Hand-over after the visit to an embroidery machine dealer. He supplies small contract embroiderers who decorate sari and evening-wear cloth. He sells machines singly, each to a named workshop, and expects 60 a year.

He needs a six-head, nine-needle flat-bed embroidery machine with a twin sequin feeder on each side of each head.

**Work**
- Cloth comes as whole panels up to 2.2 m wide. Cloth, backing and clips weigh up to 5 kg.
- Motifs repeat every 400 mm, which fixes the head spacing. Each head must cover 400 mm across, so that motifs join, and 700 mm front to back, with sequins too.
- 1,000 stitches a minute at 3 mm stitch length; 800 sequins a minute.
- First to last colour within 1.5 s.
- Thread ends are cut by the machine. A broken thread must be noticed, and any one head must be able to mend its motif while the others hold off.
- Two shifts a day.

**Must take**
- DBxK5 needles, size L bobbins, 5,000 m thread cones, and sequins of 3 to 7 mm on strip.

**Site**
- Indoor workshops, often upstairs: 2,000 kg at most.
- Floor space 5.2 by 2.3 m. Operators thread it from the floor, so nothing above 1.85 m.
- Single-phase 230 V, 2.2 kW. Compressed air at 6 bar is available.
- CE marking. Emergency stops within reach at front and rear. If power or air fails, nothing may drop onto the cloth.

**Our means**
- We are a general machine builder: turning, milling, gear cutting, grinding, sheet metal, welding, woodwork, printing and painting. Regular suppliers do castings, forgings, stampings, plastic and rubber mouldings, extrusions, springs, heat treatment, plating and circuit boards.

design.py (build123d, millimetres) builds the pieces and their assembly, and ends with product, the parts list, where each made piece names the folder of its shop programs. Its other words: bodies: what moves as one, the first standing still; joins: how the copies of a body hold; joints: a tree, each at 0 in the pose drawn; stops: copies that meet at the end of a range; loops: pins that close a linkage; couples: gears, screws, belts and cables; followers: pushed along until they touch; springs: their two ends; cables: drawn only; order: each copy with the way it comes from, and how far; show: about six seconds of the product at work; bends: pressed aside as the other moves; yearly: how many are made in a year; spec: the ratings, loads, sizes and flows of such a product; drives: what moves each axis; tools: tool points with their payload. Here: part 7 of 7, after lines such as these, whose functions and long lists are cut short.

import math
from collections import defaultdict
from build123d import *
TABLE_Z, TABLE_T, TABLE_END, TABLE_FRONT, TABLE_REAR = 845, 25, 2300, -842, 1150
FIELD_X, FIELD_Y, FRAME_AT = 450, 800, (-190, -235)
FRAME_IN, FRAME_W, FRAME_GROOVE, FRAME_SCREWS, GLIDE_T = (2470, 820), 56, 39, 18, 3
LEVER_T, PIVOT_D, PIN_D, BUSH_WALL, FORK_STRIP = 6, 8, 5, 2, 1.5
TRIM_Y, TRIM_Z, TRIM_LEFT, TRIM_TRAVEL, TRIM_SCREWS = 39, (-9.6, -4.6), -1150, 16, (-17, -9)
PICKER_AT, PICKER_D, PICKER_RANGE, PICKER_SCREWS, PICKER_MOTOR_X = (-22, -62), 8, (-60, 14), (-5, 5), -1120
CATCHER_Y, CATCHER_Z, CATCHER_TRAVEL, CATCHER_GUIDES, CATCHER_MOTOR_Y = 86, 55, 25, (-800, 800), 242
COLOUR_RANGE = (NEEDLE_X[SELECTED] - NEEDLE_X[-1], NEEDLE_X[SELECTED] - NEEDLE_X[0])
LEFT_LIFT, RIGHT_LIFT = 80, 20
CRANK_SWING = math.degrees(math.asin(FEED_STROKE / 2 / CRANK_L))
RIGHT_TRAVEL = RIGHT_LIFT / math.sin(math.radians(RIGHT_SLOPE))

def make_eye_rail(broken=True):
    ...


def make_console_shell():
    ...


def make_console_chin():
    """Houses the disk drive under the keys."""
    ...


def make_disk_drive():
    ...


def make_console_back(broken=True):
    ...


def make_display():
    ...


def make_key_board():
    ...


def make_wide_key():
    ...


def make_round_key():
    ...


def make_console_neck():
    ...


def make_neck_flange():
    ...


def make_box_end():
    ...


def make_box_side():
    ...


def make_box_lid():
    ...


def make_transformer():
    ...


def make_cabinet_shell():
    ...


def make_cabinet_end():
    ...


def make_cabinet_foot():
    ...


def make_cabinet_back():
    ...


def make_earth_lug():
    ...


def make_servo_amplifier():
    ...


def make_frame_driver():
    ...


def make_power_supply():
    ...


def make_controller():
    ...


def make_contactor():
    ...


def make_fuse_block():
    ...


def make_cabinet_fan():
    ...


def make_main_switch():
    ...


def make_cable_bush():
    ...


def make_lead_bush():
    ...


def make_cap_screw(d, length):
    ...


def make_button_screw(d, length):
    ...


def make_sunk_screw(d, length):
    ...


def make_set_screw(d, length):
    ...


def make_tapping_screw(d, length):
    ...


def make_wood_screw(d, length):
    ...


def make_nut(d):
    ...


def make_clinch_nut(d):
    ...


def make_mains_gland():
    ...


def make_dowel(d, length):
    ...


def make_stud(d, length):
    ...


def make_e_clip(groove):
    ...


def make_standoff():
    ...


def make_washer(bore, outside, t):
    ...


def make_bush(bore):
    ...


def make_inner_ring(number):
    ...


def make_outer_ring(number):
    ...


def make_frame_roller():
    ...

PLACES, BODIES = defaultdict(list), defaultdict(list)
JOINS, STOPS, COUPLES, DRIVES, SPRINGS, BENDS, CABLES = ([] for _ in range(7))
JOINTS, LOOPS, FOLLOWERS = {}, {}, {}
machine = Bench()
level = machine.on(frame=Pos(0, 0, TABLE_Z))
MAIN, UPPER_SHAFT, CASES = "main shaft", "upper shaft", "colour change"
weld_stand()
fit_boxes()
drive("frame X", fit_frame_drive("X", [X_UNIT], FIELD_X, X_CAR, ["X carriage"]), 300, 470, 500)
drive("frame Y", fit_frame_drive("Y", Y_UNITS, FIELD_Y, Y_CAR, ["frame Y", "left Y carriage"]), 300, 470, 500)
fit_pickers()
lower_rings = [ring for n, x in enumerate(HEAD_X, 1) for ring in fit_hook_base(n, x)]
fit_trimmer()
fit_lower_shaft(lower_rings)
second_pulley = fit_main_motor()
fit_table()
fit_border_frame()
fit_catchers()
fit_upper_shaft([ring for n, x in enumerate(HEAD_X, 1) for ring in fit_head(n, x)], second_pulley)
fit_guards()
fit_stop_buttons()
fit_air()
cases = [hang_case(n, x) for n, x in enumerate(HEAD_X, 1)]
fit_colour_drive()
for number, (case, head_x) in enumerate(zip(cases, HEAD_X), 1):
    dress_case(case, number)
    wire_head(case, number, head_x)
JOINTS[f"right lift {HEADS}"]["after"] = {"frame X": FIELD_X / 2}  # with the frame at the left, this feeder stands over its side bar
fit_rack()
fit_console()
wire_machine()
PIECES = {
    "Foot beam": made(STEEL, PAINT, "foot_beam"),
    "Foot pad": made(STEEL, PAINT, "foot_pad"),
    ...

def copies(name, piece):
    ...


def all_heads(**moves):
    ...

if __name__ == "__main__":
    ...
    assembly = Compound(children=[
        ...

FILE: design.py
        *copies("Eye rail", make_eye_rail()),  # Eye rail
        *copies("Console shell", make_console_shell()),  # Console shell
        *copies("Console chin", make_console_chin()),  # Console chin
        *copies("Disk drive", make_disk_drive()),  # Disk drive
        *copies("Console back", make_console_back()),  # Console back
        *copies("Display", make_display()),  # Display
        *copies("Key board", make_key_board()),  # Key board
        *copies("Wide key", make_wide_key()),  # Wide key
        *copies("Blue key", make_round_key()),  # Blue key
        *copies("Green key", make_round_key()),  # Green key
        *copies("Red key", make_round_key()),  # Red key
        *copies("Grey key", make_round_key()),  # Grey key
        *copies("Console neck", make_console_neck()),  # Console neck
        *copies("Neck flange", make_neck_flange()),  # Neck flange
        *copies("Box end", make_box_end()),  # Box end
        *copies("Box side", make_box_side()),  # Box side
        *copies("Box lid", make_box_lid()),  # Box lid
        *copies("Transformer", make_transformer()),  # Transformer
        *copies("Cabinet shell", make_cabinet_shell()),  # Cabinet shell
        *copies("Cabinet end", make_cabinet_end()),  # Cabinet end
        *copies("Cabinet foot", make_cabinet_foot()),  # Cabinet foot
        *copies("Cabinet back", make_cabinet_back()),  # Cabinet back
        *copies("Earth lug", make_earth_lug()),  # Earth lug
        *copies("Servo amplifier", make_servo_amplifier()),  # Servo amplifier
        *copies("X driver", make_frame_driver()),  # X driver
        *copies("Y driver", make_frame_driver()),  # Y driver
        *copies("Power supply", make_power_supply()),  # Power supply
        *copies("Controller", make_controller()),  # Controller
        *copies("Contactor", make_contactor()),  # Contactor
        *copies("Fuse block", make_fuse_block()),  # Fuse block
        *copies("Cabinet fan", make_cabinet_fan()),  # Cabinet fan
        *copies("Main switch", make_main_switch()),  # Main switch
        *copies("Cable bush", make_cable_bush()),  # Cable bush
        *copies("Lead bush", make_lead_bush()),  # Lead bush
        *copies("Mains gland", make_mains_gland()),  # Mains gland
        *copies("Standoff", make_standoff()),  # Standoff
        *copies("Frame roller", make_frame_roller()),  # Frame roller
        *copies("Link bush", make_bush(PIN_D + 1)),  # Link bush
        *copies("Pivot bush", make_bush(PIVOT_D)),  # Pivot bush
        *copies("Cap screw M3x6", make_cap_screw(3, 6)),  # Cap screw M3x6
        *copies("Cap screw M3x8", make_cap_screw(3, 8)),  # Cap screw M3x8
        *copies("Cap screw M3x10", make_cap_screw(3, 10)),  # Cap screw M3x10
        *copies("Cap screw M3x12", make_cap_screw(3, 12)),  # Cap screw M3x12
        *copies("Cap screw M3x20", make_cap_screw(3, 20)),  # Cap screw M3x20
        *copies("Cap screw M3x25", make_cap_screw(3, 25)),  # Cap screw M3x25
        *copies("Cap screw M4x10", make_cap_screw(4, 10)),  # Cap screw M4x10
        *copies("Cap screw M4x12", make_cap_screw(4, 12)),  # Cap screw M4x12
        *copies("Cap screw M4x16", make_cap_screw(4, 16)),  # Cap screw M4x16
        *copies("Cap screw M4x25", make_cap_screw(4, 25)),  # Cap screw M4x25
        *copies("Cap screw M4x30", make_cap_screw(4, 30)),  # Cap screw M4x30
        *copies("Cap screw M4x45", make_cap_screw(4, 45)),  # Cap screw M4x45
        *copies("Cap screw M5x10", make_cap_screw(5, 10)),  # Cap screw M5x10
        *copies("Cap screw M5x16", make_cap_screw(5, 16)),  # Cap screw M5x16
        *copies("Cap screw M5x50", make_cap_screw(5, 50)),  # Cap screw M5x50
        *copies("Cap screw M5x60", make_cap_screw(5, 60)),  # Cap screw M5x60
        *copies("Cap screw M5x90", make_cap_screw(5, 90)),  # Cap screw M5x90
        *copies("Cap screw M5x100", make_cap_screw(5, 100)),  # Cap screw M5x100
        *copies("Cap screw M6x10", make_cap_screw(6, 10)),  # Cap screw M6x10
        *copies("Cap screw M6x12", make_cap_screw(6, 12)),  # Cap screw M6x12
        *copies("Cap screw M6x16", make_cap_screw(6, 16)),  # Cap screw M6x16
        *copies("Cap screw M6x30", make_cap_screw(6, 30)),  # Cap screw M6x30
        *copies("Cap screw M6x40", make_cap_screw(6, 40)),  # Cap screw M6x40
        *copies("Cap screw M6x80", make_cap_screw(6, 80)),  # Cap screw M6x80
        *copies("Cap screw M6x90", make_cap_screw(6, 90)),  # Cap screw M6x90
        *copies("Cap screw M8x30", make_cap_screw(8, 30)),  # Cap screw M8x30
        *copies("Cap screw M8x35", make_cap_screw(8, 35)),  # Cap screw M8x35
        *copies("Cap screw M8x55", make_cap_screw(8, 55)),  # Cap screw M8x55
        *copies("Cap screw M8x110", make_cap_screw(8, 110)),  # Cap screw M8x110
        *copies("Button screw M3x6", make_button_screw(3, 6)),  # Button screw M3x6
        *copies("Button screw M3x8", make_button_screw(3, 8)),  # Button screw M3x8
        *copies("Button screw M4x5", make_button_screw(4, 5)),  # Button screw M4x5
        *copies("Button screw M4x6", make_button_screw(4, 6)),  # Button screw M4x6
        *copies("Button screw M4x8", make_button_screw(4, 8)),  # Button screw M4x8
        *copies("Button screw M4x10", make_button_screw(4, 10)),  # Button screw M4x10
        *copies("Button screw M4x12", make_button_screw(4, 12)),  # Button screw M4x12
        *copies("Button screw M5x10", make_button_screw(5, 10)),  # Button screw M5x10
        *copies("Sunk screw M3x5", make_sunk_screw(3, 5)),  # Sunk screw M3x5
        *copies("Sunk screw M3x8", make_sunk_screw(3, 8)),  # Sunk screw M3x8
        *copies("Sunk screw M3x10", make_sunk_screw(3, 10)),  # Sunk screw M3x10
        *copies("Sunk screw M4x8", make_sunk_screw(4, 8)),  # Sunk screw M4x8
        *copies("Sunk screw M4x12", make_sunk_screw(4, 12)),  # Sunk screw M4x12
        *copies("Set screw M3x4", make_set_screw(3, 4)),  # Set screw M3x4
        *copies("Set screw M3x6", make_set_screw(3, 6)),  # Set screw M3x6
        *copies("Set screw M3x8", make_set_screw(3, 8)),  # Set screw M3x8
        *copies("Set screw M4x4", make_set_screw(4, 4)),  # Set screw M4x4
        *copies("Set screw M4x5", make_set_screw(4, 5)),  # Set screw M4x5
        *copies("Set screw M4x6", make_set_screw(4, 6)),  # Set screw M4x6
        *copies("Set screw M4x8", make_set_screw(4, 8)),  # Set screw M4x8
        *copies("Set screw M5x6", make_set_screw(5, 6)),  # Set screw M5x6
        *copies("Set screw M5x8", make_set_screw(5, 8)),  # Set screw M5x8
        *copies("Set screw M5x10", make_set_screw(5, 10)),  # Set screw M5x10
        *copies("Set screw M6x6", make_set_screw(6, 6)),  # Set screw M6x6
        *copies("Tapping screw 2.9x9.5", make_tapping_screw(2.9, 9.5)),  # Tapping screw 2.9x9.5
        *copies("Tapping screw 3.9x19", make_tapping_screw(3.9, 19)),  # Tapping screw 3.9x19
        *copies("Tapping screw 3.9x25", make_tapping_screw(3.9, 25)),  # Tapping screw 3.9x25
        *copies("Dowel 3x20", make_dowel(3, 20)),  # Dowel 3x20
        *copies("Dowel 3x24", make_dowel(3, 24)),  # Dowel 3x24
        *copies("Dowel 6x16", make_dowel(6, 16)),  # Dowel 6x16
        *copies("Stud M10x70", make_stud(10, 70)),  # Stud M10x70
        *copies("E-clip 5", make_e_clip(5)),  # E-clip 5
        *copies("E-clip 6", make_e_clip(6)),  # E-clip 6
        *copies("E-clip 8", make_e_clip(8)),  # E-clip 8
        *copies("Clinch nut M3", make_clinch_nut(3)),  # Clinch nut M3
        *copies("Clinch nut M4", make_clinch_nut(4)),  # Clinch nut M4
        *copies("Clinch nut M6", make_clinch_nut(6)),  # Clinch nut M6
        *copies("Wood screw 3x16", make_wood_screw(3, 16)),  # Wood screw 3x16
        *copies("Nut M8", make_nut(8)),  # Nut M8
        *copies("Nut M16", make_nut(16)),  # Nut M16
        *copies("Large washer M3", make_washer(3.2, 9, 0.8)),  # Large washer M3
        *copies("Large washer M4", make_washer(4.3, 12, 1)),  # Large washer M4
        *copies("Large washer M5", make_washer(5.3, 15, 1)),  # Large washer M5
        *copies("Inner ring 688", make_inner_ring(688)),  # Inner ring 688
        *copies("Inner ring 6002", make_inner_ring(6002)),  # Inner ring 6002
        *copies("Inner ring 6802", make_inner_ring(6802)),  # Inner ring 6802
        *copies("Inner ring 6808", make_inner_ring(6808)),  # Inner ring 6808
        *copies("Inner ring 6902", make_inner_ring(6902)),  # Inner ring 6902
        *copies("Outer ring 688", make_outer_ring(688)),  # Outer ring 688
        *copies("Outer ring 6002", make_outer_ring(6002)),  # Outer ring 6002
        *copies("Outer ring 6802", make_outer_ring(6802)),  # Outer ring 6802
        *copies("Outer ring 6808", make_outer_ring(6808)),  # Outer ring 6808
        *copies("Outer ring 6902", make_outer_ring(6902)),  # Outer ring 6902
    ])

product = {
    "name": "Six-head embroidery machine with twin sequin feeders",
    "yearly": 60,
    "pieces": PIECES,
    "bodies": dict(BODIES),
    "joins": JOINS,
    "joints": list(JOINTS.values()),
    "stops": STOPS,
    "loops": list(LOOPS.values()),
    "couples": COUPLES,
    "followers": list(FOLLOWERS.values()),
    "springs": SPRINGS,
    "bends": BENDS,
    "drives": DRIVES,
    "tools": [{"on": "Frame long bar-2", "at": [*FRAME_AT, TABLE_Z + GLIDE_T], "payload_kg": 5}],
    # 230 V, 10 A: mains cord through its gland, main switch with breaker, then the 24 V supply and the contactor.
    # Earth: from the cord to its own screw in the cabinet's back, and on to screws in the stand, the cabinet and the transformer box.
    # 230 V behind the contactor: servo amplifier (20 A peak) to the main motor, with its encoder lead; transformer.
    # 110 V, 9 A from the transformer: X and Y drivers (6 A), one lead to each frame motor.
    # 24 V, 25 A: 4 mm2 to the fuse block, and from there to the fan (1 A), the contactor's coil (1 A), and the controller with the console (3 A).
    # 24 V behind the contactor: the controller's stepper outputs (7.5 A), and the junction block (15 A, 2.5 mm2), with one harness (2 A) to each head board.
    # One lead takes the bus and the halt line from the controller to the junction block; each harness carries them on.
    # The controller drives the picker motor (1 A) and the colour, trimmer and catcher motors (2.8 A), whose leads carry their encoders' lines too.
    # It reads the shaft encoder, the frame's limit switches, the home switches of colour change, trimmer and catcher, the bar switch and the pressure switch.
    # It enables the servo only with a needle in position and the catcher at home, and sews only with knives and pickers back.
    # It moves a feeder up or down only with the shaft parked and the catcher at home.
    # A head board drives four feed motors and the jump motor (1 A), which find their zero on their stops, and two lift valves; it reads its switch and nine thread sensors.
    # The four stop buttons lie in series in the contactor's coil circuit and in the halt line: they cut every motor and valve. No axis has a brake.
    # Air, 5 bar: supply hose, filter-regulator, one hose from valve block to valve block, and two hoses to each lift cylinder.
    # A valve without current lifts its feeder off the work, and its pilot check valve keeps the feeder up without air.
    "cables": CABLES,
    "order": machine.steps,
    "show": [
        {"move": {"frame X": 260, "frame Y": 400}, "seconds": 0.8},
        {"move": {MAIN: 720, "frame X": 275, "frame Y": 410}, "seconds": 1.6, "steady": True},
        {"move": {"pickers": PICKER_RANGE[1], "trimmer": TRIM_TRAVEL, "thread catcher": CATCHER_TRAVEL}, "seconds": 0.3},
        {"move": {"pickers": 0, "trimmer": 0, "thread catcher": 0}, "seconds": 0.3},
        {"move": {CASES: COLOUR_RANGE[1]}, "seconds": 0.3},
        {"move": all_heads(left_lift=-LEFT_LIFT), "seconds": 0.55},
        {"move": all_heads(left_short_feed=2 * CRANK_SWING), "seconds": 0.2},
        {"move": all_heads(left_lift=0, left_short_feed=0), "seconds": 0.55},
        {"move": {CASES: COLOUR_RANGE[0], "frame X": 100, "frame Y": 150}, "seconds": 0.9},
        {"move": all_heads(right_lift=-RIGHT_TRAVEL, right_long_feed=2 * CRANK_SWING), "seconds": 0.4},
    ],
    "spec": {"grams": 1600000, "volts": 230, "watts": 2200},
}
